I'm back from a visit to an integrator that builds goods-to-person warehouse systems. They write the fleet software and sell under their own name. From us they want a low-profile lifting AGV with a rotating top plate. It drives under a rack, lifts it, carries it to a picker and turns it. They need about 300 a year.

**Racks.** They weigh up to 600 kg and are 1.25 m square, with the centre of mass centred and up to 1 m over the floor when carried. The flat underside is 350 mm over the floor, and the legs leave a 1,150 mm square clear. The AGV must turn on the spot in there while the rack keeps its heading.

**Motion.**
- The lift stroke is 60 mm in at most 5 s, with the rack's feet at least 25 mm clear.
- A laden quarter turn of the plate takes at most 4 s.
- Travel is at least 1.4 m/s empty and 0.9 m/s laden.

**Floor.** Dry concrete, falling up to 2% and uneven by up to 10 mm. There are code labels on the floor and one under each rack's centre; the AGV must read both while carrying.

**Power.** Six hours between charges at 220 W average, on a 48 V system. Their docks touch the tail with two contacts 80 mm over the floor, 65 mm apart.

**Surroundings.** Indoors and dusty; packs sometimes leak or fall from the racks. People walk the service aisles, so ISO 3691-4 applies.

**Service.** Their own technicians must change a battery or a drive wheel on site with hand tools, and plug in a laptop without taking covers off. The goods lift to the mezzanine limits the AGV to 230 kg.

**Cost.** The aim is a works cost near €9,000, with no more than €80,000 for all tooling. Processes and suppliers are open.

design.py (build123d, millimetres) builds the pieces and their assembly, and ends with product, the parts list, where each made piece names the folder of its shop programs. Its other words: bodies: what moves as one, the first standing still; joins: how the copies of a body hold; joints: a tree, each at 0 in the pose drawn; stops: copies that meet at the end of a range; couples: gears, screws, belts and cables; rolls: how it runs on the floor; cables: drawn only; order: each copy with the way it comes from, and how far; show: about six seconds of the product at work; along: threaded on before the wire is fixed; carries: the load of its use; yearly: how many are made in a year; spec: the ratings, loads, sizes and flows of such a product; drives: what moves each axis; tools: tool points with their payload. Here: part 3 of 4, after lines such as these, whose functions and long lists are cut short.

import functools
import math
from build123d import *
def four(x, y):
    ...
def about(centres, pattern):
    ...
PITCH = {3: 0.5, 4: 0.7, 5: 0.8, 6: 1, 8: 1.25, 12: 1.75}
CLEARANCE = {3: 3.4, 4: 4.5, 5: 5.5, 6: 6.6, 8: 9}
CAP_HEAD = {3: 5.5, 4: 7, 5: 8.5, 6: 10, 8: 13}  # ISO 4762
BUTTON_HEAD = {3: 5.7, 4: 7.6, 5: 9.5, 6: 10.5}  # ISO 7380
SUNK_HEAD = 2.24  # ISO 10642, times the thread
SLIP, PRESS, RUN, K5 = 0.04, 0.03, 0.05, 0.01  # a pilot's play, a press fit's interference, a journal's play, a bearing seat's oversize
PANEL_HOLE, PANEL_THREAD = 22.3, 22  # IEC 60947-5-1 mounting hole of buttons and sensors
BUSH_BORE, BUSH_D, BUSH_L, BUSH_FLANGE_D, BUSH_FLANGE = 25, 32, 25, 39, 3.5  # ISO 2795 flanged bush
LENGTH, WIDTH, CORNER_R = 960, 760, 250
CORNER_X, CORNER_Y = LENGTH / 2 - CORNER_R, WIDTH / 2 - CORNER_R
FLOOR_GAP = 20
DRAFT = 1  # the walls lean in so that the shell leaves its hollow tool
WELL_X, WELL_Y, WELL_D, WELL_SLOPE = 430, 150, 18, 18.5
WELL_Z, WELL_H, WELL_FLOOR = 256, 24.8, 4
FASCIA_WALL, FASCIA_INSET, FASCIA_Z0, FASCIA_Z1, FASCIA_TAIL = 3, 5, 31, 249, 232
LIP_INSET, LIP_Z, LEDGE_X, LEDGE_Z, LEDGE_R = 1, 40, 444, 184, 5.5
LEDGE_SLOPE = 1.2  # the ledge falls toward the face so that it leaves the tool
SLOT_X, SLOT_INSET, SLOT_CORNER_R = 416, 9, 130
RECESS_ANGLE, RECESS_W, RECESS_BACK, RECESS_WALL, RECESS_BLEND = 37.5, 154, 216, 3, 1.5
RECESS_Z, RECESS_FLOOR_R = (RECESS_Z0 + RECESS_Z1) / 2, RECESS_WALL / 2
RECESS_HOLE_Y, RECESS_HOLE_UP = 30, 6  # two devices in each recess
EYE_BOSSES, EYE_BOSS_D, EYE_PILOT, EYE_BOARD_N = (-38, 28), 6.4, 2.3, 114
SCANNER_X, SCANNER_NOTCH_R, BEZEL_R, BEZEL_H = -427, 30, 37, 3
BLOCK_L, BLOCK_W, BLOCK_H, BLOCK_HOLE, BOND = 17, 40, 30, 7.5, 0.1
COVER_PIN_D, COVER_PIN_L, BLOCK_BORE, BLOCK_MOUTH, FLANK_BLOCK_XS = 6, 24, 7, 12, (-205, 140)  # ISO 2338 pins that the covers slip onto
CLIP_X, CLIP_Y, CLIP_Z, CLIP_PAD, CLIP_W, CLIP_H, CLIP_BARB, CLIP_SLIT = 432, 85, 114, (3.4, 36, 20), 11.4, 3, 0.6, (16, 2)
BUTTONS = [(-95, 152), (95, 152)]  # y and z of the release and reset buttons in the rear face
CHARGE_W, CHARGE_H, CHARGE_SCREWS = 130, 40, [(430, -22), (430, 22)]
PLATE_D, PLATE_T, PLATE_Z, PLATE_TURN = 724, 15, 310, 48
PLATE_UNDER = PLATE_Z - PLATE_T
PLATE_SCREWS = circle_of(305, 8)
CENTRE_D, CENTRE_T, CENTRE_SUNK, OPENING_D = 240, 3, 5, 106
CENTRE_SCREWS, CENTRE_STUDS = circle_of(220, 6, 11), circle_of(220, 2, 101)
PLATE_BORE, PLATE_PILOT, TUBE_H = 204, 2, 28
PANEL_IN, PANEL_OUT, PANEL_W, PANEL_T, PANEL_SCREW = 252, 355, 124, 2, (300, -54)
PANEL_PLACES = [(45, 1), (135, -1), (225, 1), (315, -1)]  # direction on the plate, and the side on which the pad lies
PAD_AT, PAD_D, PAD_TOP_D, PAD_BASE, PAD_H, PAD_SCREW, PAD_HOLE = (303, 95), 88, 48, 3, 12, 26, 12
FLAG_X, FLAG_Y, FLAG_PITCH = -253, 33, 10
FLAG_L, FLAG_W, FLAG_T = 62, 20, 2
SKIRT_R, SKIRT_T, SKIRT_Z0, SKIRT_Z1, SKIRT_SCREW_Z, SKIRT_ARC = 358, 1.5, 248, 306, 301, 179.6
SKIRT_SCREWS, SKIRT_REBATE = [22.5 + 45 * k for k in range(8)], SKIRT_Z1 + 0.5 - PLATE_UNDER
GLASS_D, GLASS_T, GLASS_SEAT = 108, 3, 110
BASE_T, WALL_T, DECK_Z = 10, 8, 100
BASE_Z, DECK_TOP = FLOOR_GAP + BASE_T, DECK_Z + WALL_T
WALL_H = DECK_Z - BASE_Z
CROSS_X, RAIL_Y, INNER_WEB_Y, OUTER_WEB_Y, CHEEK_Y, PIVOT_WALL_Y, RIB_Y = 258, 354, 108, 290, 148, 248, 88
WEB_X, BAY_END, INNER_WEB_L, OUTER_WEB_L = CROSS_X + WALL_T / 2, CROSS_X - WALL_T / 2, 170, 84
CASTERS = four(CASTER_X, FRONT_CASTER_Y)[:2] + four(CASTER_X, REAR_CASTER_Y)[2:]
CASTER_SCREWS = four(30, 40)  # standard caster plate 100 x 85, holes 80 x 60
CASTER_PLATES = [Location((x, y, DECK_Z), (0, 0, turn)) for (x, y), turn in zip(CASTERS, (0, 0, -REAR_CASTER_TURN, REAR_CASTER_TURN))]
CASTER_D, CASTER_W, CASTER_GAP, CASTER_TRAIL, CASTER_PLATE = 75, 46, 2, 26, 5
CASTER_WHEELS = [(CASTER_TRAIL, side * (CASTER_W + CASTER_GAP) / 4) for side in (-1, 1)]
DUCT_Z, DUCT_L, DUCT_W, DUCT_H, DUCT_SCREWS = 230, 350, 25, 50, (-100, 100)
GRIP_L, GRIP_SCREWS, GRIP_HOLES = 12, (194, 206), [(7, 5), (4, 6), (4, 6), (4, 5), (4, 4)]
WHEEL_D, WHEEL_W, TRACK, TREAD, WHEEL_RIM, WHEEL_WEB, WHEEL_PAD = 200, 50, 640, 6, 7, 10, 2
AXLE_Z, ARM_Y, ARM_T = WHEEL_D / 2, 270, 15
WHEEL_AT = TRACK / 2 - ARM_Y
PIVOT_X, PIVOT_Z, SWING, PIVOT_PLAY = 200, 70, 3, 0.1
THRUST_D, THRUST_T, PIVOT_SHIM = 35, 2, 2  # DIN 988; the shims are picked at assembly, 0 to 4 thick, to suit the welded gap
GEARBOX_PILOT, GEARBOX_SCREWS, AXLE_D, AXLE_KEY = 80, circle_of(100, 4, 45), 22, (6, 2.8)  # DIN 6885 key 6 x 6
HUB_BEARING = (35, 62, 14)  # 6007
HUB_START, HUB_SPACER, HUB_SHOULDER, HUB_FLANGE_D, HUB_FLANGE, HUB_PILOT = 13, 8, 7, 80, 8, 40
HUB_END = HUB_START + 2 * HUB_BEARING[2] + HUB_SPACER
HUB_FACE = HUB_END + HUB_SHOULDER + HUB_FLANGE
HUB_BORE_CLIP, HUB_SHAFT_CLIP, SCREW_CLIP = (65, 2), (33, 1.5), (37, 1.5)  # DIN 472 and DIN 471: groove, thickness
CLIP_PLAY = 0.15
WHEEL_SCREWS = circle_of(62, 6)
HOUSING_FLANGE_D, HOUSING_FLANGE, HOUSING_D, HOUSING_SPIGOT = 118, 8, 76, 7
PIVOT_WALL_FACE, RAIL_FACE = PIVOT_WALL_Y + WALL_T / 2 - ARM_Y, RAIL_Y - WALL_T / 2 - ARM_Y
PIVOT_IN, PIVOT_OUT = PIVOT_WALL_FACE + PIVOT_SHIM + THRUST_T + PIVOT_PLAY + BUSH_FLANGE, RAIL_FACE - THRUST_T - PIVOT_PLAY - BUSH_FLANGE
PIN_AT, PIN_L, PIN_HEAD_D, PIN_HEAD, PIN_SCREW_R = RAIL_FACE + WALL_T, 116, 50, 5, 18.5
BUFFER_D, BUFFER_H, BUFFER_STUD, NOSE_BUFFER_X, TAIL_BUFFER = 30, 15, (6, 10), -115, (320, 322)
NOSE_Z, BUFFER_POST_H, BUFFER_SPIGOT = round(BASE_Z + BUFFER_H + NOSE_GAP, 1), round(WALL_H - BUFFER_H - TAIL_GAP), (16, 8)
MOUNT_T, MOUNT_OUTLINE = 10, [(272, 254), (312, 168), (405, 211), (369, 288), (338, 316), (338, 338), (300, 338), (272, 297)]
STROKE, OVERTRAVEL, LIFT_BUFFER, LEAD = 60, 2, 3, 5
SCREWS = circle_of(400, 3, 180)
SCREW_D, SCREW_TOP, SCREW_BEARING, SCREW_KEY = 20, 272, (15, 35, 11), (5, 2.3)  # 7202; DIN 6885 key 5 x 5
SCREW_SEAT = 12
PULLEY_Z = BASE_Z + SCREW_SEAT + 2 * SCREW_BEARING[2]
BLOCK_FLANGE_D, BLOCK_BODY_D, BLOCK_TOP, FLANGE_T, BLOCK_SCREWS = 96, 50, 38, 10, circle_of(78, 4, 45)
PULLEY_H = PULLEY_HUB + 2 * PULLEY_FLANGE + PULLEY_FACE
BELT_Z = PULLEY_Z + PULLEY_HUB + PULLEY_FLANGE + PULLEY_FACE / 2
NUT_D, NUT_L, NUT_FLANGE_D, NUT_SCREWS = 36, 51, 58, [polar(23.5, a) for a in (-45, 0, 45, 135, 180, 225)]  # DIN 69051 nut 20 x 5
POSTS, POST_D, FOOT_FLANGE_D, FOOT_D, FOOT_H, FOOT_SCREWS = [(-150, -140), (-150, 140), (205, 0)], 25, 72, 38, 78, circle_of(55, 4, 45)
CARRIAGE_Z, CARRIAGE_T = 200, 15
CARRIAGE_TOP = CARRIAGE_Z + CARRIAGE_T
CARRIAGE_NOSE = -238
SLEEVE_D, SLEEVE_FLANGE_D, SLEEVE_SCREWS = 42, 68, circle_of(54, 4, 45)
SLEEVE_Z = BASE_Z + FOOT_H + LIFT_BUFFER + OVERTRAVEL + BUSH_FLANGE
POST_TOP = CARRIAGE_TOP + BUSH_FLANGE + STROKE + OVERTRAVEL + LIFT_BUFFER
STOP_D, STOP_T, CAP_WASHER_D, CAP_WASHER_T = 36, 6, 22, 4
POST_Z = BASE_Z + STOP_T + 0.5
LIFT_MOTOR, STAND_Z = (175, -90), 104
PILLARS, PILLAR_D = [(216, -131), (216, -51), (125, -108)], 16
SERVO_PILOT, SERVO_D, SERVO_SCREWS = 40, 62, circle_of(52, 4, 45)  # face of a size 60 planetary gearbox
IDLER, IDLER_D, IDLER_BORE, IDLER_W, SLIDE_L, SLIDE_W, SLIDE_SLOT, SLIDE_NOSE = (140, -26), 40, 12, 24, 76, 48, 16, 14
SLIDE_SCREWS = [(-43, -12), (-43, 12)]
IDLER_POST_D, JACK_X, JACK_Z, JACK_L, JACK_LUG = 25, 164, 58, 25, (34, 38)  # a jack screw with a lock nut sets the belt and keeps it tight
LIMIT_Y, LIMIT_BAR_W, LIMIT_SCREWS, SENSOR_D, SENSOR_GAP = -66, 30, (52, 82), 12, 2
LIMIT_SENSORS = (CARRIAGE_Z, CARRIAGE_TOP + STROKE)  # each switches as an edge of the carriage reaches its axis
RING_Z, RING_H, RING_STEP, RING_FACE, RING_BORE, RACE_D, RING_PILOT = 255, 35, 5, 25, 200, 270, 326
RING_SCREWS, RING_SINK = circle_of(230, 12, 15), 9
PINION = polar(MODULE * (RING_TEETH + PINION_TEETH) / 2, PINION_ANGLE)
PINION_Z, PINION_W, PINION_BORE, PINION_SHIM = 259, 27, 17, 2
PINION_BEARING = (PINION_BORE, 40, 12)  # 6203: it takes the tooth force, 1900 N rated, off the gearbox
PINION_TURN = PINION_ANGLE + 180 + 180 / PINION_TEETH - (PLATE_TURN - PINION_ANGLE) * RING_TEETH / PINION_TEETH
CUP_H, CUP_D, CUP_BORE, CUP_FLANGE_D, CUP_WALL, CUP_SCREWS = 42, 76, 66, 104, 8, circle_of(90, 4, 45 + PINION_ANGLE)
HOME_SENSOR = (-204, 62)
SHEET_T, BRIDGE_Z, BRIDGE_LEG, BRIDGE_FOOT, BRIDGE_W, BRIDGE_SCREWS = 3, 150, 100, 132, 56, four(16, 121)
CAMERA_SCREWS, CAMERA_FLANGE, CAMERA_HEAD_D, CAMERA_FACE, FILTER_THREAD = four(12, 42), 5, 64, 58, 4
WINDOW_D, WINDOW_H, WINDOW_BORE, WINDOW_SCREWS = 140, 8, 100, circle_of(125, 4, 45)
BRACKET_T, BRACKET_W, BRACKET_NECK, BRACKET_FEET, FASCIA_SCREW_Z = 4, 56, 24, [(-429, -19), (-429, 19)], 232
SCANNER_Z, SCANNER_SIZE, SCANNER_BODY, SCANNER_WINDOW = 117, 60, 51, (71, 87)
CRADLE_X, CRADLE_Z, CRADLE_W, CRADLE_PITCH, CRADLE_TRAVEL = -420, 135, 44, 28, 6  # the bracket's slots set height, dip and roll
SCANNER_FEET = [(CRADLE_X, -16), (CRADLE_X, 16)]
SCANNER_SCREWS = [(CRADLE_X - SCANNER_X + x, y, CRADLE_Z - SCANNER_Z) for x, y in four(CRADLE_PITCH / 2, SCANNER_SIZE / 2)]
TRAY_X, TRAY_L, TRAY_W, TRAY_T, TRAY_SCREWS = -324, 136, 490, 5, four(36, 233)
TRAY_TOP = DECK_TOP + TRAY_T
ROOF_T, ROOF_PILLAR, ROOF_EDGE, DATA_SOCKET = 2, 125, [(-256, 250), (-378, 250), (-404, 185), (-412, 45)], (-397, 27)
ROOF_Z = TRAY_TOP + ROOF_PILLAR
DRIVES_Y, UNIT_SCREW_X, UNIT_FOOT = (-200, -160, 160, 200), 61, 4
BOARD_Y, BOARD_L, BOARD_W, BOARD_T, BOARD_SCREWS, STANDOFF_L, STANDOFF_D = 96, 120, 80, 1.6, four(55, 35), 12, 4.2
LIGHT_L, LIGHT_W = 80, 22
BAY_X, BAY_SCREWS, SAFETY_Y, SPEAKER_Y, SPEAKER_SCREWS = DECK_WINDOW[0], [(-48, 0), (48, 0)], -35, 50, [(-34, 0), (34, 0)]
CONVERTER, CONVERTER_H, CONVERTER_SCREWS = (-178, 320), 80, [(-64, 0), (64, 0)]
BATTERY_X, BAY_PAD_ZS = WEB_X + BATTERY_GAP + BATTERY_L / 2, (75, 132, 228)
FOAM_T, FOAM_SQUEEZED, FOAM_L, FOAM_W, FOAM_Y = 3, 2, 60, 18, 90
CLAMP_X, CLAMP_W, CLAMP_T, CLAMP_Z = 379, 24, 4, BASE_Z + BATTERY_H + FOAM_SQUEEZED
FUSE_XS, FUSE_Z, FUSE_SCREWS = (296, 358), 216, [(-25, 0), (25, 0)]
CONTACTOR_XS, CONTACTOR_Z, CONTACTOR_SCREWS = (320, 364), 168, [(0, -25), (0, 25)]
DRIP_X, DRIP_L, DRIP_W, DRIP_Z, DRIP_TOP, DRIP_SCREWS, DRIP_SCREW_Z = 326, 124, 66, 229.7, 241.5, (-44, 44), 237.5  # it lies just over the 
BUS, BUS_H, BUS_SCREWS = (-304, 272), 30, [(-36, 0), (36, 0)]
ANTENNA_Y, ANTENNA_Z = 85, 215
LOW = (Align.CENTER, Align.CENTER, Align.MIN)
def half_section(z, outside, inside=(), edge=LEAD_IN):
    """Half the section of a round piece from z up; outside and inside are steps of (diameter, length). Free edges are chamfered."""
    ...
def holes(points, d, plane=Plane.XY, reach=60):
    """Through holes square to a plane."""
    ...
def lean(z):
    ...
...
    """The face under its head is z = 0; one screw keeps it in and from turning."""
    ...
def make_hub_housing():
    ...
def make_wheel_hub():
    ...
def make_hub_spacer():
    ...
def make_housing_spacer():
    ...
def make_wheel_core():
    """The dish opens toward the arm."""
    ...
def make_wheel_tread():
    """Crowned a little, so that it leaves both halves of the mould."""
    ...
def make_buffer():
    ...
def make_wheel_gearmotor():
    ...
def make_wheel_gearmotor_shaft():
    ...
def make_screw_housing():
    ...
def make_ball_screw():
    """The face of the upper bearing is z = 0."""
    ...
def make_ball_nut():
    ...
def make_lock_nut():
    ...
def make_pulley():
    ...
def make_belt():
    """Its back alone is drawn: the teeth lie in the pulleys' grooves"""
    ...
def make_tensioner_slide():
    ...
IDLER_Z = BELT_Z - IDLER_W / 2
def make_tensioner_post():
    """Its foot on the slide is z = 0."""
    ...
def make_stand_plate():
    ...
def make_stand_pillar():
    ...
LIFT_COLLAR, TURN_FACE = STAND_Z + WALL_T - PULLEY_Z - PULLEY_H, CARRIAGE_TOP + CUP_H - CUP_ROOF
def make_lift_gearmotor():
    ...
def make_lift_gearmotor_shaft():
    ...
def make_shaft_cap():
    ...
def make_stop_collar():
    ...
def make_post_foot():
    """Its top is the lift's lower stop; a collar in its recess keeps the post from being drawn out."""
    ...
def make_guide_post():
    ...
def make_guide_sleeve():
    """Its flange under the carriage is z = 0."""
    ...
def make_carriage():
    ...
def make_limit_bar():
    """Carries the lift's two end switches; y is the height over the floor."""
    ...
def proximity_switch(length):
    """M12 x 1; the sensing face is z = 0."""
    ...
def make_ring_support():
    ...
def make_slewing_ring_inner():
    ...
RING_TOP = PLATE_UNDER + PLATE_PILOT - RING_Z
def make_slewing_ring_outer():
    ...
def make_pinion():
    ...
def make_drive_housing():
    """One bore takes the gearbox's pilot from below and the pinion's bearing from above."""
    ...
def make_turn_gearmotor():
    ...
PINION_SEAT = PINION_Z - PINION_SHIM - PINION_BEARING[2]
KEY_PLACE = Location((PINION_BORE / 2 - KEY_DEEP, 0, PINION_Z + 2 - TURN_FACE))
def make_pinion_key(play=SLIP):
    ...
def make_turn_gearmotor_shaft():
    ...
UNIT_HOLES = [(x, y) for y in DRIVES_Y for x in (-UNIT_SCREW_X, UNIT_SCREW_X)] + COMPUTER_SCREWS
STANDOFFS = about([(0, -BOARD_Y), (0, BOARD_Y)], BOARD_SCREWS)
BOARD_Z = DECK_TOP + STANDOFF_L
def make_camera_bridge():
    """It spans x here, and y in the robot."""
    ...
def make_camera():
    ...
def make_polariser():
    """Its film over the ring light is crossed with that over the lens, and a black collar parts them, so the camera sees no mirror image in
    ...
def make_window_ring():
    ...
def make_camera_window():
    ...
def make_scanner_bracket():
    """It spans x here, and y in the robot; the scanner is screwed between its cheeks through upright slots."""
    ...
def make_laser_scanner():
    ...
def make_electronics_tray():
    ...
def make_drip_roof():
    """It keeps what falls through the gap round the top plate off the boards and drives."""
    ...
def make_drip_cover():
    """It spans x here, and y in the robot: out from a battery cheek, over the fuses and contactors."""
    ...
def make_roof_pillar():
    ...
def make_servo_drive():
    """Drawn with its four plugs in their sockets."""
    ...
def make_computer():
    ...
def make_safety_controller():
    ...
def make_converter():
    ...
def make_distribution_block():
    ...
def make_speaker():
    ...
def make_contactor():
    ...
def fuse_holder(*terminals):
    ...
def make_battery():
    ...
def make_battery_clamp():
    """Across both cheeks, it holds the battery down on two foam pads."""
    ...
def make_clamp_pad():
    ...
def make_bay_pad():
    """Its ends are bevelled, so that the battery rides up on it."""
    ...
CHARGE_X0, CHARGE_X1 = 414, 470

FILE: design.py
def make_charge_block():
    with BuildPart() as block:
        with BuildSketch(Plane.YZ.offset(CHARGE_X0)), Locations((0, CHARGE_H / 2)):
            RectangleRounded(CHARGE_W, CHARGE_H, 4)
        extrude(amount=CHARGE_X1 - CHARGE_X0)
        with Locations((0, 0, CHARGE_H)), Locations(*CHARGE_SCREWS):
            CounterBoreHole(CLEARANCE[5] / 2, CAP_HEAD[5] / 2 + 1, CHARGE_H - 5)
    return block.part


def make_charge_contact():
    with BuildPart() as contact:
        with BuildSketch(Plane.YZ):
            RectangleRounded(46, 28, 3)
        extrude(amount=4)
    return contact.part


def panel_device(head):
    """A device for a 22 mm panel hole: the panel's face is z = 0, and head is its steps over it."""
    with BuildPart() as device:
        revolve(half_section(-36, [(PANEL_THREAD - 2, 20), (PANEL_THREAD, 16), *head]), Axis.Z)
    return device.part


def make_stop_button():
    """Its mushroom is flush with the fascia and 5 behind the bumper, in a recess that takes a hand."""
    return panel_device([(34, 8), (18, 7), (40, 10)])


def make_socket():
    """With its cap on."""
    return panel_device([(27, 4), (24, 8)])


def make_distance_sensor():
    return panel_device([(28, 2)])


def make_main_switch():
    return panel_device([(30, 6), (20, 16)])


def make_push_button():
    return panel_device([(26, 1.5), (19, 0.5)])


def make_antenna():
    with BuildPart() as antenna:
        Box(2, 80, 18, align=(Align.MIN, Align.CENTER, Align.CENTER))
    return antenna.part


def bare_board(length, width, screws, hole):
    with BuildPart() as board:
        with BuildSketch():
            RectangleRounded(length, width, 3)
        extrude(amount=BOARD_T)
        holes(screws, hole)
    return board.part


def make_motion_board():
    return bare_board(BOARD_L, BOARD_W, BOARD_SCREWS, 3.2)


def make_power_board():
    return bare_board(BOARD_L, BOARD_W, BOARD_SCREWS, 3.2)


LIGHT_SCREWS = [(x - sum(EYE_BOSSES) / 2, 0) for x in EYE_BOSSES]


def make_light_board():
    return bare_board(LIGHT_L, LIGHT_W, LIGHT_SCREWS, 3.2)


# ================================================================ standard parts
def screw(kind, d, length):
    """A cap, button or countersunk screw with its hexagon socket."""
    r, head = d / 2, {"cap": CAP_HEAD.get(d), "button": BUTTON_HEAD.get(d), "sunk": SUNK_HEAD * d}[kind] / 2
    top = {"cap": d, "button": 0.55 * d, "sunk": 0}[kind]
    outline = {"cap": [(r, 0), (head, 0), (head, 0.9 * top), (0.9 * head, top)],
               "button": [(r, 0), (head, 0), (head, 0.15 * top), (0.9 * head, 0.4 * top), (0.7 * head, 0.75 * top), (0.42 * head, top)],
               "sunk": [(r, r - head), (head, 0)]}[kind]
    with BuildPart() as part:
        with BuildSketch(Plane.XZ):
            Polygon((0, -length), (0.85 * r, -length), (r, 0.15 * r - length), *outline, (0, top), align=None)
        revolve()
        with BuildSketch(Plane.XY.offset(top)):
            RegularPolygon((0.4 if kind == "cap" else 0.3) * d, 6, major_radius=False)
        extrude(amount=-0.4 * d, mode=Mode.SUBTRACT)
    return part.part


def make_tapping_screw():
    with BuildPart() as part:
        revolve(half_section(-9.5, [(2.9, 9.5), (5.6, 2.2)]), Axis.Z)
    return part.part


def nut(d, flats, height):
    with BuildPart() as part:
        with BuildSketch():
            RegularPolygon(flats / 2, 6, major_radius=False)
        extrude(amount=height)
        holes([(0, 0)], d)
    return part.part


def tube(outside, inside, length):
    with BuildPart() as part:
        Cylinder(outside / 2, length, align=LOW)
        holes([(0, 0)], inside, reach=length + 1)
    return part.part


def make_cover_pin():
    with BuildPart() as pin:
        revolve(half_section(0, [(COVER_PIN_D, COVER_PIN_L)], edge=0.6), Axis.Z)
    return pin.part


def make_bush():
    """The face under its flange is z = 0. As sold it is r6 oversize; drawn as pressed in"""
    with BuildPart() as bush:
        revolve(half_section(BUSH_FLANGE - BUSH_L, [(BUSH_D, BUSH_L - BUSH_FLANGE), (BUSH_FLANGE_D, BUSH_FLANGE)], [(BUSH_BORE + RUN, BUSH_L)]), Axis.Z)
    return bush.part


def bearing_rings(bore, outside, width):
    """The inner ring, and the outer ring with balls and seals."""
    split_d, seal_d = bore + 0.36 * (outside - bore), bore + 0.7 * (outside - bore)
    with BuildPart() as inner:
        revolve(half_section(0, [(split_d, width)], [(bore, width)]), Axis.Z)
    with BuildPart() as outer:
        revolve(half_section(0, [(outside, width)], [(seal_d, 0.4), (split_d + 0.04, width - 0.8), (seal_d, 0.4)]), Axis.Z)
    return inner.part, outer.part


def circlip(clip, other):
    """A retaining ring from its groove's diameter to its free edge."""
    with BuildPart() as ring:
        add(tube(max(clip[0], other), min(clip[0], other), clip[1]))
        Box(clip[0], 0.12 * clip[0], 3 * clip[1], align=(Align.MIN, Align.CENTER, Align.CENTER), mode=Mode.SUBTRACT)
    return ring.part


# ================================================================ the robot, lift down
def at(points, z=0, turn=(0, 0, 0)):
    return [Location((x, y, z), turn) for x, y in points]


def within(frames, places):
    return [frame * place for frame in frames for place in places]


UNDER, TO_NOSE, TO_TAIL = (180, 0, 0), (0, -90, 0), (0, 90, 0)
ORIGIN, SIDES = [(0, 0)], (-1, 1)  # left, right
ENDS = [Location(), Location((0, 0, 0), (0, 0, 180))]  # front, rear, for what is drawn at the front
AXLES = [Location((0, side * ARM_Y, AXLE_Z), (-side * 90, 0, 0)) for side in SIDES]
PIVOTS = [Location((PIVOT_X, side * ARM_Y, PIVOT_Z), (-side * 90, 0, 0)) for side in SIDES]
DUCTS = [Location((0, side * (RAIL_Y - WALL_T / 2), DUCT_Z), (side * 90, 0, 0)) for side in SIDES]
PLATE = Location((0, 0, PLATE_UNDER), (0, 0, PLATE_TURN))
PANELS = [PLATE * Location((0, 0, PLATE_T + PANEL_T / 2), (0, 0, angle)) * Rotation(90 - 90 * side, 0, 0) for angle, side in PANEL_PLACES]
PADS = [PLATE * Location((*on_panel(PAD_AT, angle, side), PLATE_T + PANEL_T), (0, 0, angle - 90 * side)) for angle, side in PANEL_PLACES]
RECESSES = [Location((x, y, RECESS_Z), (0, 0, math.degrees(math.atan2(math.copysign(math.tan(math.radians(RECESS_ANGLE)), y), math.copysign(1, x))))) for x, y in four(CORNER_X, CORNER_Y)]
INNER_PANELS, OUTER_PANELS = ([recess * Location((RECESS_BACK, out * turn * RECESS_HOLE_Y, RECESS_HOLE_UP), TO_TAIL) for recess, turn in zip(RECESSES, (1, -1, -1, 1))] for out in (-1, 1))
FACE_PANELS = [Location((LENGTH / 2 - FASCIA_INSET - lean(z), y, z), (0, 90 - DRAFT, 0)) for y, z in BUTTONS]
SCANNERS = within(ENDS, [Location((CRADLE_X, 0, CRADLE_Z), (0, -LEDGE_SLOPE, 0)) * Location((SCANNER_X - CRADLE_X, 0, SCANNER_Z - CRADLE_Z))])
EYES = [eye_place(side) for side in SIDES]

LIGHTS = [eye * Location((-side * sum(EYE_BOSSES) / 2, 0, EYE_BOARD_N - BOARD_T), (0, 0, 90 + 90 * side)) for eye, side in zip(EYES, SIDES)]
LIFT_FACE = Location((*LIFT_MOTOR, STAND_Z + WALL_T), UNDER)
CAPS = [Location((*LIFT_MOTOR, PULLEY_Z), UNDER), Location((*IDLER, IDLER_Z + IDLER_W)), Location((*PINION, PINION_Z + PINION_W))]
TURN_SHAFT = Location((*PINION, TURN_FACE), (0, 0, PINION_TURN))
CAMERAS = [Location((0, 0, BRIDGE_Z - SHEET_T), UNDER), Location((0, 0, BRIDGE_Z))]
CHEEK_FACE = CHEEK_Y + WALL_T / 2
DRIP_PLACES = [Location((DRIP_X, side * CHEEK_FACE, 0), (0, 0, side * 90)) for side in SIDES]
FUSES, CONTACTORS = ([Location((xs[k], side * CHEEK_FACE, z), (-side * 90, 0, 0)) for side, k in ((1, 1), (1, 0), (-1, 0))] for xs, z in ((FUSE_XS, FUSE_Z), (CONTACTOR_XS, CONTACTOR_Z)))
BAY_PADS = [Location((WEB_X, y, BAY_PAD_ZS[0]), (90, 90, 0)) for y in (-FOAM_Y, FOAM_Y)]
BAY_PADS += [Location((BATTERY_X, side * (CHEEK_Y - WALL_T / 2), z), (side * 90, 0, 0)) for side in SIDES for z in BAY_PAD_ZS[1:]]
DATA_PANEL = Location((*DATA_SOCKET, ROOF_Z + ROOF_T))
PANEL_WALLS = [(INNER_PANELS + OUTER_PANELS, RECESS_WALL), (FACE_PANELS, FASCIA_WALL), ([DATA_PANEL], ROOF_T)]
TRAY = [(TRAY_X, 0)]
HOME_Z = PLATE_UNDER - FLAG_T - SENSOR_GAP
RING_CLIP_AT = PULLEY_Z + CLIP_PLAY
CENTRE_Z = PLATE_T - CENTRE_SUNK - CENTRE_T

if __name__ == "__main__":
    screw = functools.cache(screw)
    hub_inner, hub_outer = bearing_rings(*HUB_BEARING)
    screw_inner, screw_outer = bearing_rings(*SCREW_BEARING)
    idler_inner, idler_outer = bearing_rings(IDLER_BORE, IDLER_D, IDLER_W)
    pinion_inner, pinion_outer = bearing_rings(*PINION_BEARING)
    hub_bearings = within(AXLES, [Location((0, 0, z)) for z in (HUB_START, HUB_END - HUB_BEARING[2])])
    screw_bearings = [Location((*p, PULLEY_Z - k * SCREW_BEARING[2])) for p in SCREWS for k in (2, 1)]

    def many(piece, places):
        return [place * piece for place in places]

    assembly = Compound(children=[
        Location((0, 0, FLOOR_GAP)) * make_base_plate(),  # Base plate-1
        *many(make_cross_wall(), at([(-CROSS_X, 0), (CROSS_X, 0)], BASE_Z, (90, 90, 0))),  # Cross wall
        *many(make_side_rail(), at([(0, -RAIL_Y), (0, RAIL_Y)], BASE_Z, (90, 0, 0))),  # Side rail
        *many(make_inner_web(), within(ENDS[1:], at([(WEB_X, -INNER_WEB_Y), (WEB_X, INNER_WEB_Y)], BASE_Z, (90, 0, 0)))),  # Inner web
        *many(make_outer_web(), within(ENDS[1:], at([(WEB_X, -OUTER_WEB_Y), (WEB_X, OUTER_WEB_Y)], BASE_Z, (90, 0, 0)))),  # Outer web
        Location((0, 0, DECK_Z), (0, 0, 180)) * make_front_deck(),  # Front deck-1
        *many(make_lift_rib(), at([(0, -RIB_Y), (0, RIB_Y)], BASE_Z, (90, 0, 0))),  # Lift rib
        *many(make_pivot_wall(), at([(0, -PIVOT_WALL_Y), (0, PIVOT_WALL_Y)], BASE_Z, (90, 0, 0))),  # Pivot wall
        *many(make_battery_cheek(), at([(0, -CHEEK_Y), (0, CHEEK_Y)], BASE_Z, (90, 0, 0))),  # Battery cheek
        Location((JACK_X, IDLER[1], BASE_Z), (90, 90, 0)) * make_jack_lug(),  # Jack lug-1
        *many(make_buffer_post(), at(BUFFER_POSTS, BASE_Z)),  # Buffer post
        Location((0, 0, DECK_Z)) * make_tail_bar(),  # Tail bar-1
        *many(screw("cap", 4, 16), at(TAIL_SCREWS, DECK_TOP)),  # Tail screw
        *many(make_caster_plate(), CASTER_PLATES),  # Caster plate
        *many(make_caster_fork(), at(CASTERS)),  # Caster fork
        *many(make_caster_wheel(), at(about(CASTERS, CASTER_WHEELS), CASTER_D / 2, (90, 0, 0))),  # Caster wheel
        *many(screw("cap", 8, 12), within(CASTER_PLATES, at(CASTER_SCREWS, -CASTER_PLATE, UNDER))),  # Caster screw
        *many(make_cable_duct(), DUCTS),  # Cable duct
        *many(screw("button", 4, 10), within(DUCTS, at([(x, 0) for x in DUCT_SCREWS], 2))),  # Duct screw
        *many(make_duct_lid(), within(DUCTS, at(ORIGIN, DUCT_H))),  # Duct lid
        DUCTS[1] * make_cable_grip(),  # Cable grip-1
        *many(screw("button", 4, 10), within(DUCTS[1:], at([(x, 0) for x in GRIP_SCREWS], UNIT_FOOT))),  # Grip screw
        Location((-CROSS_X, 0, BASE_Z + WALL_H / 2), (90, 90, 0)) * make_grommet(),  # Grommet-1

        *many(make_swing_arm(), at([(0, -ARM_Y), (0, ARM_Y + ARM_T)], AXLE_Z, (90, 0, 0))),  # Swing arm
        *many(make_caster_mount(), at(ORIGIN, DECK_Z + MOUNT_T / 2, UNDER) + at(ORIGIN, DECK_Z + MOUNT_T / 2)),  # Caster mount
        *many(make_pivot_sleeve(), PIVOTS),  # Pivot sleeve
        *many(screw("cap", 6, 25), within(PIVOTS, at(SLEEVE_SCREWS, ARM_T))),  # Rocker screw
        *many(make_bush(), within(PIVOTS, at(ORIGIN, PIVOT_IN, UNDER) + at(ORIGIN, PIVOT_OUT))),  # Pivot bush
        *many(tube(THRUST_D, BUSH_BORE + 0.1, THRUST_T), within(PIVOTS, at(ORIGIN, PIVOT_WALL_FACE + PIVOT_SHIM) + at(ORIGIN, RAIL_FACE - THRUST_T))),  # Thrust washer
        *many(tube(THRUST_D, BUSH_BORE + 0.1, PIVOT_SHIM), within(PIVOTS, at(ORIGIN, PIVOT_WALL_FACE))),  # Pivot shim
        *many(make_pivot_pin(), within(PIVOTS, at(ORIGIN, PIN_AT))),  # Pivot pin
        *many(screw("cap", 5, 12), within(PIVOTS, at([(PIN_SCREW_R, 0)], PIN_AT + PIN_HEAD))),  # Keeper screw
        *many(make_buffer(), at(BUFFERS, BASE_Z) + at(BUFFER_POSTS, BASE_Z + BUFFER_POST_H)),  # Buffer
        *many(make_wheel_gearmotor(), AXLES),  # Wheel gearmotor
        *many(make_wheel_gearmotor_shaft(), AXLES),  # Wheel gearmotor shaft
        *many(make_hub_housing(), AXLES),  # Hub housing
        *many(screw("cap", 8, 35), within(AXLES, at(GEARBOX_SCREWS, ARM_T + HOUSING_FLANGE))),  # Hub housing screw
        *many(hub_inner, hub_bearings),  # Hub bearing inner
        *many(hub_outer, hub_bearings),  # Hub bearing outer
        *many(make_hub_spacer(), within(AXLES, at(ORIGIN, HUB_START + HUB_BEARING[2]))),  # Hub spacer
        *many(make_housing_spacer(), within(AXLES, at(ORIGIN, HUB_START + HUB_BEARING[2]))),  # Housing spacer
        *many(circlip(HUB_BORE_CLIP, 55), within(AXLES, at(ORIGIN, HUB_END + CLIP_PLAY))),  # Housing circlip
        *many(circlip(HUB_SHAFT_CLIP, 41), within(AXLES, at(ORIGIN, HUB_START - CLIP_PLAY - HUB_SHAFT_CLIP[1]))),  # Hub circlip
        *many(make_wheel_hub(), AXLES),  # Wheel hub
        *many(make_wheel_core(), within(AXLES, at(ORIGIN, WHEEL_AT))),  # Wheel core
        *many(make_wheel_tread(), within(AXLES, at(ORIGIN, WHEEL_AT))),  # Wheel tread
        *many(screw("sunk", 6, 16), within(AXLES, at(WHEEL_SCREWS, HUB_FACE + WHEEL_WEB))),  # Wheel screw

        *many(make_screw_housing(), at(SCREWS, BASE_Z)),  # Screw housing
        *many(screw("cap", 8, 20), at(about(SCREWS, BLOCK_SCREWS), BASE_Z + FLANGE_T)),  # Housing screw
        *many(screw_inner, screw_bearings),  # Screw bearing inner
        *many(screw_outer, screw_bearings),  # Screw bearing outer
        *many(circlip(SCREW_CLIP, 30), at(SCREWS, RING_CLIP_AT)),  # Bearing circlip
        *many(make_ball_screw(), at(SCREWS, PULLEY_Z)),  # Ball screw
        *many(make_ball_nut(), at(SCREWS, CARRIAGE_Z)),  # Ball nut
        *many(make_lock_nut(), at(SCREWS, BASE_Z + SCREW_SEAT)),  # Lock nut
        *many(make_pulley(), at(SCREWS + [LIFT_MOTOR], PULLEY_Z)),  # Pulley
        Location((0, 0, BELT_Z)) * make_belt(),  # Lift belt-1
        Location((*IDLER, BASE_Z)) * make_tensioner_slide(),  # Tensioner slide-1
        Location((*IDLER, BASE_Z + WALL_T)) * make_tensioner_post(),  # Tensioner post-1
        *many(screw("cap", 8, 16), at(about([IDLER], SLIDE_SCREWS), BASE_Z + WALL_T)),  # Tensioner screw
        Location((IDLER[0] + IDLER_POST_D / 2 + JACK_L, IDLER[1], JACK_Z), TO_TAIL) * screw("cap", 6, JACK_L),  # Jack screw-1
        Location((JACK_X + WALL_T / 2, IDLER[1], JACK_Z), TO_TAIL) * nut(6, 10, 5.2),  # Jack nut-1
        Location((*IDLER, IDLER_Z)) * idler_inner,  # Idler inner-1
        Location((*IDLER, IDLER_Z)) * idler_outer,  # Idler outer-1
        *many(make_stand_pillar(), at(PILLARS, BASE_Z)),  # Stand pillar
        Location((0, 0, STAND_Z)) * make_stand_plate(),  # Stand plate-1
        *many(screw("cap", 8, 90), at(PILLARS, STAND_Z + WALL_T)),  # Stand screw
        LIFT_FACE * make_lift_gearmotor(),  # Lift gearmotor-1
        LIFT_FACE * make_lift_gearmotor_shaft(),  # Lift gearmotor shaft-1
        *many(screw("cap", 5, 16), within([LIFT_FACE], at(SERVO_SCREWS, WALL_T)) + at(about([PINION], SERVO_SCREWS), TURN_FACE + CUP_WALL)),  # Gearmotor screw
        *many(make_shaft_cap(), CAPS),  # Shaft cap
        *many(screw("sunk", 5, 16), within(CAPS, at(ORIGIN, CAP_WASHER_T))),  # Cap screw
        *many(make_post_foot(), at(POSTS, BASE_Z)),  # Post foot
        *many(screw("cap", 8, 20), at(about(POSTS, FOOT_SCREWS), BASE_Z + FLANGE_T)),  # Foot screw
        *many(make_guide_post(), at(POSTS, POST_Z)),  # Guide post
        *many(tube(STOP_D, POST_D - 1, LIFT_BUFFER), at(POSTS, BASE_Z + FOOT_H) + at(POSTS, POST_TOP - LIFT_BUFFER)),  # Lift buffer
        *many(make_stop_collar(), at(POSTS, POST_TOP) + at(POSTS, POST_Z, UNDER)),  # Stop collar
        *many(screw("sunk", 8, 20), at(POSTS, POST_TOP + STOP_T) + at(POSTS, POST_Z - STOP_T, UNDER) + at([IDLER], BASE_Z, UNDER)),  # Collar screw
        Location((WALL_T / 2 - CROSS_X, LIMIT_Y, 0), (90, 90, 0)) * make_limit_bar(),  # Limit bar-1
        *many(screw("cap", 6, 16), [Location((1.5 * WALL_T - CROSS_X, LIMIT_Y, z), TO_TAIL) for z in LIMIT_SCREWS]),  # Limit bar screw
        *many(proximity_switch(40), [Location((CARRIAGE_NOSE - SENSOR_GAP, LIMIT_Y, z), TO_TAIL) for z in LIMIT_SENSORS]),  # Limit switch
        *many(nut(SENSOR_D, 17, 4), [Location((WALL_T / 2 - CROSS_X, LIMIT_Y, z), TO_NOSE) for z in LIMIT_SENSORS] + at([HOME_SENSOR], CARRIAGE_TOP)),  # Switch nut
        Location((0, 0, CARRIAGE_Z)) * make_carriage(),  # Carriage-1
        *many(make_guide_sleeve(), at(POSTS, CARRIAGE_Z)),  # Guide sleeve
        *many(make_bush(), at(POSTS, SLEEVE_Z, UNDER) + at(POSTS, CARRIAGE_TOP)),  # Guide bush
        *many(screw("cap", 6, 25), at(about(POSTS, SLEEVE_SCREWS), CARRIAGE_TOP)),  # Sleeve screw
        *many(screw("cap", 6, 25), at(about(SCREWS, NUT_SCREWS), CARRIAGE_TOP)),  # Nut screw

        Location((*PINION, CARRIAGE_TOP)) * make_drive_housing(),  # Drive housing-1
        *many(screw("cap", 6, 20), at(about([PINION], CUP_SCREWS), CARRIAGE_TOP + CUP_WALL)),  # Drive housing screw
        Location((*PINION, TURN_FACE)) * make_turn_gearmotor(),  # Turn gearmotor-1
        TURN_SHAFT * make_turn_gearmotor_shaft(),  # Turn gearmotor shaft-1
        TURN_SHAFT * KEY_PLACE * make_pinion_key(),  # Pinion key-1
        Location((*PINION, PINION_SEAT)) * pinion_inner,  # Pinion bearing inner-1
        Location((*PINION, PINION_SEAT)) * pinion_outer,  # Pinion bearing outer-1
        Location((*PINION, PINION_Z - PINION_SHIM)) * tube(PINION_BORE + 7, PINION_BORE, PINION_SHIM),  # Pinion shim-1
        Location((*PINION, PINION_Z), (0, 0, PINION_TURN)) * make_pinion(),  # Pinion-1
        Location((*HOME_SENSOR, HOME_Z)) * proximity_switch(90),  # Home switch-1
        Location((0, 0, CARRIAGE_TOP)) * make_ring_support(),  # Ring support-1
        Location((0, 0, RING_Z)) * make_slewing_ring_inner(),  # Slewing ring inner-1
        Location((0, 0, RING_Z), (0, 0, PLATE_TURN)) * make_slewing_ring_outer(),  # Slewing ring gear-1
        *many(screw("cap", 8, 80), at(RING_SCREWS, RING_Z + RING_H - RING_SINK)),  # Ring screw
        PLATE * make_top_plate(),  # Top plate-1
        *many(screw("sunk", 8, 30), within([PLATE], at(PLATE_SCREWS, PLATE_T))),  # Plate screw
        *many(make_skirt_half(), [PLATE * Location((0, 0, SKIRT_Z0 - PLATE_UNDER), (0, 0, side * 90)) for side in SIDES]),  # Skirt half
        *many(screw("button", 4, 10), [PLATE * Rotation(0, 0, angle) * Location((SKIRT_R + SKIRT_T, 0, SKIRT_SCREW_Z - PLATE_UNDER), TO_TAIL) for angle in SKIRT_SCREWS]),  # Skirt screw
        *many(make_home_flag(), within([PLATE], at([(FLAG_X, -FLAG_Y), (FLAG_X, FLAG_Y)], -FLAG_T))),  # Home flag
        *many(screw("button", 4, 10), within([PLATE], at(FLAG_SCREWS, -FLAG_T, UNDER))),  # Flag screw
        *many(make_panel(), PANELS),  # Panel
        *many(screw("button", 6, 16), within([PLATE], at([on_panel(PANEL_SCREW, *place) for place in PANEL_PLACES], PLATE_T + PANEL_T))),  # Panel screw
        *many(make_pad_base(), PADS),  # Pad base
        *many(make_pad(), within(PADS, at(ORIGIN, PAD_BASE))),  # Pad
        *many(screw("button", 6, 16), within(PADS, at([(0, 0), (PAD_SCREW, 0)], PAD_BASE))),  # Pad screw
        PLATE * Location((0, 0, CENTRE_Z)) * make_centre_ring(),  # Centre ring-1
        PLATE * Location((0, 0, CENTRE_Z)) * make_lens_tube(),  # Lens tube-1
        *many(screw("button", 5, 8), within([PLATE], at(CENTRE_SCREWS, CENTRE_Z + CENTRE_T))),  # Centre screw
        *many(screw("cap", 5, 8), within([PLATE], at(CENTRE_STUDS, CENTRE_Z + CENTRE_T))),  # Centre cap screw

        *many(make_camera_window(), at(ORIGIN, BASE_Z + WINDOW_H - GLASS_T - 1) + at(ORIGIN, PLATE_UNDER + CENTRE_Z - TUBE_H + 1)),  # Camera window
        Location((0, 0, BASE_Z)) * make_window_ring(),  # Window ring-1
        *many(screw("cap", 5, 16), at(WINDOW_SCREWS, BASE_Z + WINDOW_H)),  # Window screw
        Location((0, 0, 0), (0, 0, 90)) * make_camera_bridge(),  # Camera bridge-1
        *many(screw("cap", 5, 10), at(BRIDGE_SCREWS, BASE_Z + SHEET_T) + at([EARTH_STUD], BASE_Z)),  # Bridge screw
        *many(make_camera(), CAMERAS),  # Camera
        *many(make_polariser(), within(CAMERAS, at(ORIGIN, CAMERA_FACE))),  # Polariser
        *many(screw("cap", 4, 20), within(CAMERAS[1:], at(CAMERA_SCREWS, CAMERA_FLANGE))),  # Camera screw
        *many(nut(4, 7, 5), within(CAMERAS[:1], at(CAMERA_SCREWS, CAMERA_FLANGE))),  # Camera nut
        *many(make_scanner_bracket(), within(ENDS, at([(CRADLE_X, 0)], 0, (0, 0, 90)))),  # Scanner bracket
        *many(screw("button", 5, 8), within(ENDS, at(SCANNER_FEET, DECK_TOP + SHEET_T))),  # Scanner foot screw
        *many(make_laser_scanner(), SCANNERS),  # Laser scanner
        *many(screw("button", 4, 10), within(SCANNERS, [Location((x, side * (SCANNER_SIZE / 2 + SHEET_T), z), (-side * 90, 0, 0)) for side in SIDES for x, _, z in SCANNER_SCREWS[::2]])),  # Scanner screw
        *many(make_cover_bracket(), within(ENDS, at([(0, -WELL_Y), (0, WELL_Y)]))),  # Cover bracket
        *many(screw("cap", 5, 10), within(ENDS, at(BRACKET_HOLES, DECK_TOP + BRACKET_T))),  # Bracket screw
        Location((-BAY_X, SAFETY_Y, BASE_Z)) * make_safety_controller(),  # Safety controller-1
        Location((-BAY_X, SPEAKER_Y, BASE_Z)) * make_speaker(),  # Speaker-1
        Location((*CONVERTER, BASE_Z)) * make_converter(),  # Converter-1
        Location((*BUS, DECK_TOP)) * make_distribution_block(),  # Distribution block-1
        *many(screw("button", 4, 10), at(BAY_HOLES, BASE_Z + UNIT_FOOT) + at(about([BUS], BUS_SCREWS), DECK_TOP + UNIT_FOOT)),  # Bay screw
        Location((TRAY_X, 0, DECK_TOP)) * make_electronics_tray(),  # Electronics tray-1
        *many(make_roof_pillar(), at(about(TRAY, TRAY_SCREWS), TRAY_TOP)),  # Roof pillar
        Location((0, 0, ROOF_Z)) * make_drip_roof(),  # Drip roof-1
        *many(screw("button", 5, 8), at(about(TRAY, TRAY_SCREWS), ROOF_Z + ROOF_T)),  # Roof screw
        DATA_PANEL * make_socket(),  # Data socket-1
        *many(tube(STANDOFF_D, 3, STANDOFF_L), at(about(TRAY, STANDOFFS), DECK_TOP)),  # Standoff
        *many(make_servo_drive(), at([(TRAY_X, y) for y in DRIVES_Y], TRAY_TOP)),  # Servo drive
        Location((TRAY_X, 0, TRAY_TOP)) * make_computer(),  # Computer-1
        *many(screw("cap", 4, 8), at(about(TRAY, UNIT_HOLES), TRAY_TOP + UNIT_FOOT)),  # Unit screw
        Location((TRAY_X, -BOARD_Y, BOARD_Z)) * make_motion_board(),  # Motion board-1
        Location((TRAY_X, BOARD_Y, BOARD_Z)) * make_power_board(),  # Power board-1
        *many(screw("button", 3, 6), at(about(TRAY, STANDOFFS), BOARD_Z + BOARD_T)),  # Board screw
        Location((BATTERY_X, 0, BASE_Z)) * make_battery(),  # Battery-1
        *many(make_bay_pad(), BAY_PADS),  # Bay pad
        Location((CLAMP_X, 0, CLAMP_Z)) * make_battery_clamp(),  # Battery clamp-1
        *many(make_clamp_pad(), at([(CLAMP_X, -FOAM_Y), (CLAMP_X, FOAM_Y)], CLAMP_Z)),  # Clamp pad
        *many(screw("button", 4, 12), at(CLAMP_SCREWS, CLAMP_Z + CLAMP_T)),  # Clamp screw
        FUSES[0] * fuse_holder(-1, 1),  # Precharge unit-1
        FUSES[1] * fuse_holder(-1, 0, 1),  # Fuse holder-1
        FUSES[2] * fuse_holder(-1, 1),  # Charge fuse holder-1
        *many(screw("button", 4, 10), within(FUSES, at(FUSE_SCREWS, UNIT_FOOT))),  # Fuse screw
        *many(make_contactor(), CONTACTORS),  # Contactor
        *many(screw("button", 4, 10), within(CONTACTORS, at(CONTACTOR_SCREWS, UNIT_FOOT))),  # Contactor screw
        *many(make_drip_cover(), DRIP_PLACES),  # Drip cover
        *many(screw("button", 4, 8), within(DRIP_PLACES, [Location((ROOF_T, y, DRIP_SCREW_Z), TO_TAIL) for y in DRIP_SCREWS])),  # Drip screw
        Location((0, 0, DECK_Z), UNDER) * make_charge_block(),  # Charge block-1
        *many(make_charge_contact(), at([(CHARGE_X1, side * CHARGE_W / 4) for side in SIDES], DECK_Z - CHARGE_H / 2)),  # Charge contact
        *many(screw("cap", 5, 12), at(CHARGE_SCREWS, DECK_Z - 5, UNDER)),  # Charge block screw

        *many(make_bumper(), within(ENDS[::-1], at(ORIGIN, FLOOR_GAP + BASE_T / 2) + at(ORIGIN, FLOOR_GAP + BASE_T / 2, UNDER))),  # Bumper
        ENDS[0] * make_front_fascia(),  # Front fascia-1
        ENDS[1] * make_rear_fascia(),  # Rear fascia-1
        *many(make_slot_ceiling(), within(ENDS, at(ORIGIN, FASCIA_Z1 + BOND))),  # Slot ceiling
        *many(screw("button", 4, 8), within(ENDS, at([(-SLOT_X, -WELL_Y), (-SLOT_X, WELL_Y)], FASCIA_SCREW_Z, TO_NOSE))),  # Fascia screw
        *many(make_cover_pin(), at(FLANK_BLOCKS, FLOOR_GAP) + within(ENDS[::-1], at(CLIP_PINS, DECK_Z))),  # Cover pin
        *many(make_cover_block(), [Location((x, y, BASE_Z), (0, 0, math.copysign(90, y))) for x, y in FLANK_BLOCKS]),  # Cover block
        *many(make_cover_clip(), within(ENDS[::-1], at(CLIP_PINS, CLIP_Z))),  # Cover clip
        *many(make_recess_insert(), RECESSES),  # Recess insert

        *many(make_distance_sensor(), INNER_PANELS[:2]),  # Distance sensor
        FACE_PANELS[1] * make_push_button(),  # Reset button-1
        FACE_PANELS[0] * make_push_button(),  # Release button-1
        *many(make_stop_button(), OUTER_PANELS),  # Stop button
        INNER_PANELS[2] * make_socket(),  # Service socket-1
        INNER_PANELS[3] * make_main_switch(),  # Main switch-1
        *many(nut(PANEL_THREAD, 27, 5), [panel * Location((0, 0, -wall), UNDER) for panels, wall in PANEL_WALLS for panel in panels]),  # Panel nut
        *many(make_scanner_bezel(), within(ENDS, [LEDGE.location * Location((LEDGE_X, 0, BOND))])),  # Scanner bezel
        EYES[0] * make_left_eye(),  # Left eye lens-1
        EYES[1] * make_right_eye(),  # Right eye lens-1
        *many(make_light_board(), LIGHTS),  # Light board
        *many(make_tapping_screw(), within(LIGHTS, at(LIGHT_SCREWS, 0, UNDER))),  # Light screw
        *many(make_antenna(), at([(FASCIA_WALL - SLOT_X, side * ANTENNA_Y) for side in SIDES], ANTENNA_Z)),  # Antenna
        Location((0, 0, 0)) * make_shell(),  # Shell-1
        *many(make_screw_well(), within(ENDS, at([(-WELL_X, -WELL_Y), (-WELL_X, WELL_Y)], WELL_Z))),  # Screw well
        *many(screw("button", 4, 8), within(ENDS, at([(-WELL_X, -WELL_Y), (-WELL_X, WELL_Y)], WELL_Z + WELL_FLOOR))),  # Shell screw
        Location((0, 0, 0)) * make_hatch_frame(),  # Hatch frame-1
        Location((0, 0, 0)) * make_hatch(),  # Hatch-1
    ])


# ================================================================ product
def copies(name, count, lot=0):
    """The names of count copies of a piece: the first so many, or a later lot."""
    return [f"{name}-{count * lot + k + 1}" for k in range(count)]


def one(k, *names):
    return [f"{name}-{k + 1}" for name in names]


def made(name, material, finish, **more):
    return {name: {"folder": name.lower().replace(" ", "_"), "material": material, "finish": finish, **more}}


def bought(name, what, finish=None, grams=None, **more):
    return {name: {"bought": what, **({"finish": finish} if finish else {}), **({"grams": grams} if grams else {}), **more}}


def thread(male, d, pitch, start, end):
    return {"male": male, "d": d, "pitch": pitch, "from": list(start), "to": list(end)}


def tapped(points, d, z0, z1):
    return [thread(False, d, PITCH[d], (*p, z0), (*p, z1)) for p in points]


def put(names, way=(0, 0, 1), travel=300):
    return {"put": [names] if isinstance(names, str) else names, "from": list(way), "travel": travel}


def first(name):
    return {"put": [name]}


def group(name, *steps):
    return {"group": name, "steps": list(steps)}


def facing(place):
    return [round(v, 5) for v in Plane(place).z_dir]


def back(way):
    return [-v for v in way]


UP, DOWN, FORE, AFT = (0, 0, 1), (0, 0, -1), (-1, 0, 0), (1, 0, 0)
STEEL, SHEET_STEEL, ALUMINIUM, ALUMINIUM_SHEET = "structural steel S355", "steel DC01", "aluminium 6061-T6", "aluminium 5052-H32"
ORANGE, BLACK, PLATE_GREY, FRAME_GREY = "#f5880a paint", "#1d1c1b paint", "#46484d paint", "#3a3d42 paint"
# The casters lead the static of rolling to the floor; their screws bond them to the chassis in bare threads.
CASTER = "low twin-wheel swivel caster, 75 mm antistatic polyurethane wheels (EN 12527), 300 kg"
WHEEL_DRIVE = "servo gearmotor 43 N m at 150 rpm: 48 V 750 W motor with encoder, 24 V brake 2.5 N m and sealed 20:1 right-angle planetary gearbox"
LIFT_DRIVE = "servo gearmotor 17 N m at 200 rpm: 48 V 400 W motor with multi-turn absolute encoder, 24 V brake 1.3 N m and 15:1 right-angle planetary gearbox"
TURN_DRIVE = "servo gearmotor 46 N m at 75 rpm: 48 V 400 W motor with encoder, 24 V brake 1.3 N m and 40:1 right-angle planetary gearbox"
BALL_SCREW, SLEWING_RING = "ball screw 20 x 5 with machined end, key and flanged nut with wipers, its flange tapped M6", "sealed four-point slewing ring bearing, 270 ball circle, 136 outer teeth of module 2.5"
HUB_BEARING_NAME, SCREW_BEARING_NAME, IDLER_NAME = "ball bearing 6007-2RS", "angular contact ball bearing 7202-2RS", "smooth idler roller 40 x 24 on ball bearings"
BUSH, CHARGE, PINION_BEARING_NAME = "flanged sintered bronze bush 25 x 32 x 25", "sprung charging contact, two poles, 60 V 50 A", "ball bearing 6203-2RS"
PANEL_BODY = [thread(True, PANEL_THREAD, 1.5, (0, 0, 0), (0, 0, -16))]
# Screws come with a nylon locking patch, as liquid thread lock would crack the ABS and PC beside them; their sizes alone are listed
SCREW_SIZES = {"ISO4762 M8x12": ["Caster screw"], "ISO4762 M8x16": ["Tensioner screw"], "ISO4762 M8x20": ["Housing screw", "Foot screw"],
               "ISO4762 M8x35": ["Hub housing screw"], "ISO4762 M8x80": ["Ring screw"], "ISO4762 M8x90": ["Stand screw"],
               "ISO4762 M6x16": ["Limit bar screw"], "ISO4762 M6x20": ["Drive housing screw"], "ISO4762 M6x25": ["Sleeve screw", "Nut screw", "Rocker screw", "Jack screw"],
               "ISO4762 M5x8": ["Centre cap screw"], "ISO4762 M5x10": ["Bridge screw", "Bracket screw"], "ISO4762 M5x12": ["Keeper screw", "Charge block screw"],
               "ISO4762 M5x16": ["Gearmotor screw", "Window screw"], "ISO4762 M4x8": ["Unit screw"], "ISO4762 M4x16": ["Tail screw"], "ISO4762 M4x20": ["Camera screw"],
               "ISO7380 M3x6": ["Board screw"], "ISO7380 M4x10": ["Duct screw", "Skirt screw", "Flag screw", "Scanner screw", "Bay screw", "Fuse screw", "Contactor screw", "Grip screw"],
               "ISO7380 M4x8": ["Fascia screw", "Shell screw", "Drip screw"], "ISO7380 M4x12": ["Clamp screw"], "ISO7380 M5x8": ["Centre screw", "Roof screw", "Scanner foot screw"], "ISO7380 M6x16": ["Panel screw", "Pad screw"],
               "ISO10642 M5x16": ["Cap screw"], "ISO10642 M6x16": ["Wheel screw"], "ISO10642 M8x20": ["Collar screw"], "ISO10642 M8x30": ["Plate screw"],
               "TAPPING 2.9x9.5": ["Light screw"], "ISO10511 M4": ["Camera nut"], "ISO4032 M6": ["Jack nut"], f"ISO2338 {COVER_PIN_D}x{COVER_PIN_L}": ["Cover pin"],
               f"STANDOFF M3x{STANDOFF_L}": ["Standoff"]}
BLACK_SCREWS = ("Centre cap screw", "Centre screw", "Panel screw", "Pad screw", "Shell screw", "Fascia screw")

PIECES = [
    made("Shell", "ABS", ORANGE), made("Hatch", "PA12", ORANGE), made("Hatch frame", "PA12", "black plastic"), made("Screw well", "ABS", "black plastic"),
    made("Front fascia", "ABS", BLACK), made("Rear fascia", "ABS", BLACK), made("Scanner bezel", "ABS", "black plastic"), made("Recess insert", "ABS", "#050505 plastic"),
    made("Left eye lens", "PC", "#12c4ff plastic"), made("Right eye lens", "PC", "#12c4ff plastic"),
    made("Slot ceiling", "ABS", "black plastic"), made("Cover block", ALUMINIUM, "aluminium"), made("Cover clip", "ABS", "black plastic"), made("Cover bracket", SHEET_STEEL, BLACK),
    made("Top plate", ALUMINIUM, PLATE_GREY), made("Skirt half", ALUMINIUM_SHEET, BLACK), made("Panel", SHEET_STEEL, "#4d5058 paint"), made("Pad base", SHEET_STEEL, "blackened steel"),
    made("Pad", "rubber NBR", "#35363a plastic"), made("Centre ring", ALUMINIUM_SHEET, "#a3a3ab paint"), made("Lens tube", ALUMINIUM, "#2b2929 paint"), made("Home flag", SHEET_STEEL, "zinc steel"),
    *[made(name, STEEL, FRAME_GREY) for name in ("Base plate", "Cross wall", "Side rail", "Inner web", "Outer web", "Front deck", "Lift rib", "Pivot wall", "Battery cheek", "Jack lug",
                                                 "Buffer post", "Tail bar", "Swing arm", "Caster mount")],
    made("Carriage", STEEL, FRAME_GREY, threads=[thread(False, SENSOR_D, 1, (*HOME_SENSOR, CARRIAGE_T), (*HOME_SENSOR, 0))]),
    *[made(name, STEEL, "zinc steel") for name in ("Tensioner slide", "Stand plate", "Limit bar")],
    *[made(name, "steel C45", "blackened steel") for name in ("Pivot sleeve", "Hub housing", "Wheel hub", "Hub spacer", "Housing spacer", "Screw housing", "Post foot",
                                                              "Tensioner post", "Stand pillar", "Shaft cap", "Stop collar")],
    *[made(name, ALUMINIUM, "aluminium") for name in ("Guide sleeve", "Ring support", "Drive housing", "Window ring")],
    made("Pivot pin", "alloy steel 42CrMo4", "steel"), made("Pinion", "alloy steel 42CrMo4", "steel"), made("Guide post", "hardened shaft steel", "steel"),
    made("Wheel core", "cast iron", "cast iron"), made("Wheel tread", "TPU", "#b8321e plastic"),
    *[made(name, SHEET_STEEL, "zinc steel") for name in ("Camera bridge", "Scanner bracket", "Battery clamp")],
    *[made(name, ALUMINIUM_SHEET, "aluminium") for name in ("Electronics tray", "Drip roof", "Drip cover")], *[made(name, "FR4", "green") for name in ("Motion board", "Power board", "Light board")],

    bought("Caster plate", CASTER, "zinc steel", 480), bought("Caster fork", CASTER, "zinc steel", 560), bought("Caster wheel", CASTER, "#b8321e plastic", 300),
    bought("Wheel gearmotor", WHEEL_DRIVE, "#26282b paint", 7200, threads=tapped(GEARBOX_SCREWS, 8, 0, -15)), bought("Wheel gearmotor shaft", WHEEL_DRIVE, "steel", 230),
    bought("Lift gearmotor", LIFT_DRIVE, "#26282b paint", 3300, threads=tapped(SERVO_SCREWS, 5, 0, -10)),
    bought("Lift gearmotor shaft", LIFT_DRIVE, "steel", 120, threads=tapped(ORIGIN, 5, LIFT_COLLAR + PULLEY_H - 0.5, LIFT_COLLAR + PULLEY_H - 15)),
    bought("Turn gearmotor", TURN_DRIVE, "#26282b paint", 3600, threads=tapped(SERVO_SCREWS, 5, 0, -10)),
    bought("Turn gearmotor shaft", TURN_DRIVE, "steel", 130, threads=tapped(ORIGIN, 5, PINION_Z - TURN_FACE + PINION_W - 0.5, PINION_Z - TURN_FACE + PINION_W - 15)),
    bought("Hub bearing inner", HUB_BEARING_NAME, "steel", 55), bought("Hub bearing outer", HUB_BEARING_NAME, "steel", 100),
    bought("Screw bearing inner", SCREW_BEARING_NAME, "steel", 15), bought("Screw bearing outer", SCREW_BEARING_NAME, "steel", 30),
    bought("Pinion bearing inner", PINION_BEARING_NAME, "steel", 22), bought("Pinion bearing outer", PINION_BEARING_NAME, "steel", 43),
    bought("Pinion shim", "shim ring DIN 988 17 x 24 x 2", "steel", 4), bought("Pinion key", "parallel key DIN 6885 B 5 x 5 x 22", "steel", 4),
    bought("Idler inner", IDLER_NAME, "steel", 45), bought("Idler outer", IDLER_NAME, "steel", 120),
    bought("Pivot bush", BUSH, "bronze", 60), bought("Guide bush", BUSH, "bronze", 60),
    bought("Thrust washer", "hardened support washer DIN 988 S 25 x 35 x 2", "steel", 7), bought("Pivot shim", "shim rings DIN 988 25 x 35, picked to fit, 2 nominal", "steel", 7),
    bought("Hub circlip", "circlip DIN 471 35 x 1.5", "blackened steel", 4),
    bought("Housing circlip", "circlip DIN 472 62 x 2", "blackened steel", 11), bought("Bearing circlip", "circlip DIN 472 35 x 1.5", "blackened steel", 4),
    bought("Buffer", "rubber buffer 30 x 15 with M6 stud", "black rubber", 22, material="rubber", threads=[thread(True, BUFFER_STUD[0], PITCH[6], (0, 0, 0), (0, 0, -BUFFER_STUD[1]))]),
    bought("Lift buffer", "rubber washer 24 x 36 x 3", "black rubber", 2, material="rubber"),
    bought("Ball screw", BALL_SCREW, "steel", 500, threads=[thread(True, SCREW_BEARING[0], 1, (0, 0, -2 * SCREW_BEARING[2] + 1), (0, 0, -2 * SCREW_BEARING[2] - 8))]),
    bought("Ball nut", BALL_SCREW, "steel", 350, threads=tapped(NUT_SCREWS, 6, 0, -FLANGE_T)),
    bought("Lock nut", "self-locking shaft nut KM2 M15x1", "blackened steel", 10, threads=[thread(False, SCREW_BEARING[0], 1, (0, 0, 0), (0, 0, -5))]),
    bought("Pulley", "toothed pulley HTD 5M, 36 teeth, bore 15 with keyway", "aluminium", 150), bought("Lift belt", "toothed belt HTD 5M, 1300 long, 20 wide, steel cord", "black rubber", 105, material="rubber"),
    bought("Slewing ring inner", SLEWING_RING, "steel", 6400), bought("Slewing ring gear", SLEWING_RING, "steel", 8700, threads=tapped(PLATE_SCREWS, 8, RING_TOP, RING_TOP - 20)),
    bought("Limit switch", "inductive safety switch M12x1, PL d, with two self-tested outputs, 24 V, 4 mm range", "nickel", 30, threads=[thread(True, SENSOR_D, 1, (0, 0, 0), (0, 0, -40))]),
    bought("Home switch", "long inductive proximity switch M12x1, 24 V, 4 mm range", "nickel", 50, threads=[thread(True, SENSOR_D, 1, (0, 0, 0), (0, 0, -90))]),
    bought("Switch nut", "thin nut M12x1, 17 across flats", "nickel", 4, threads=[thread(False, SENSOR_D, 1, (0, 0, 0), (0, 0, 4))]),
    bought("Camera", "code-reading camera with ring light, Ethernet, 24 V 5 W", "black paint", 220,
           threads=[thread(True, CAMERA_HEAD_D, 0.75, (0, 0, CAMERA_FACE), (0, 0, CAMERA_FACE - FILTER_THREAD - 2))]),
    bought("Polariser", "screw-on cap with crossed polarisers for ring light and lens", "clear", 15, threads=[thread(False, CAMERA_HEAD_D, 0.75, (0, 0, -FILTER_THREAD), (0, 0, 0))]),
    bought("Camera window", "glass disc 108 x 3", "clear", 69, material="glass"),
    bought("Laser scanner", "safety laser scanner, Ethernet, 24 V 4 W", "#121214 plastic", 260,
           threads=[thread(False, 4, PITCH[4], (x, y, z), (x, y - math.copysign(9, y), z)) for x, y, z in SCANNER_SCREWS]),
    bought("Distance sensor", "time-of-flight distance sensor for a 22 mm hole, 24 V 1 W", "#050505 plastic", 30, threads=PANEL_BODY),
    bought("Stop button", "emergency stop button for a 22 mm hole, two opening contacts, 24 V", "red plastic", 50, threads=PANEL_BODY),
    bought("Main switch", "rotary main switch for a 22 mm hole, 60 V 10 A", "black plastic", 45, threads=PANEL_BODY),
    bought("Reset button", "flat push button for a 22 mm hole, 24 V", "blue plastic", 25, threads=PANEL_BODY),
    bought("Release button", "flat push button for a 22 mm hole, 24 V 3 A", "yellow plastic", 25, threads=PANEL_BODY),
    bought("Service socket", "four-pole socket with cap for a 22 mm hole, 60 V 25 A", "black plastic", 30, threads=PANEL_BODY),
    bought("Data socket", "Ethernet socket with cap for a 22 mm hole", "black plastic", 20, threads=PANEL_BODY),
    bought("Roof pillar", f"hexagon spacer M5 x {ROOF_PILLAR}, male and female", "zinc steel", 54,
           threads=[thread(True, 5, PITCH[5], (0, 0, 0), (0, 0, -12))] + tapped(ORIGIN, 5, ROOF_PILLAR, ROOF_PILLAR - 10)),
    bought("Panel nut", "panel nut M22x1.5", "black plastic", 2, threads=[thread(False, PANEL_THREAD, 1.5, (0, 0, 0), (0, 0, 5))]),
    bought("Bumper", "rubber safety switching edge on a curved adhesive rail, 24 V", "#131313 plastic", 90, material="rubber"),
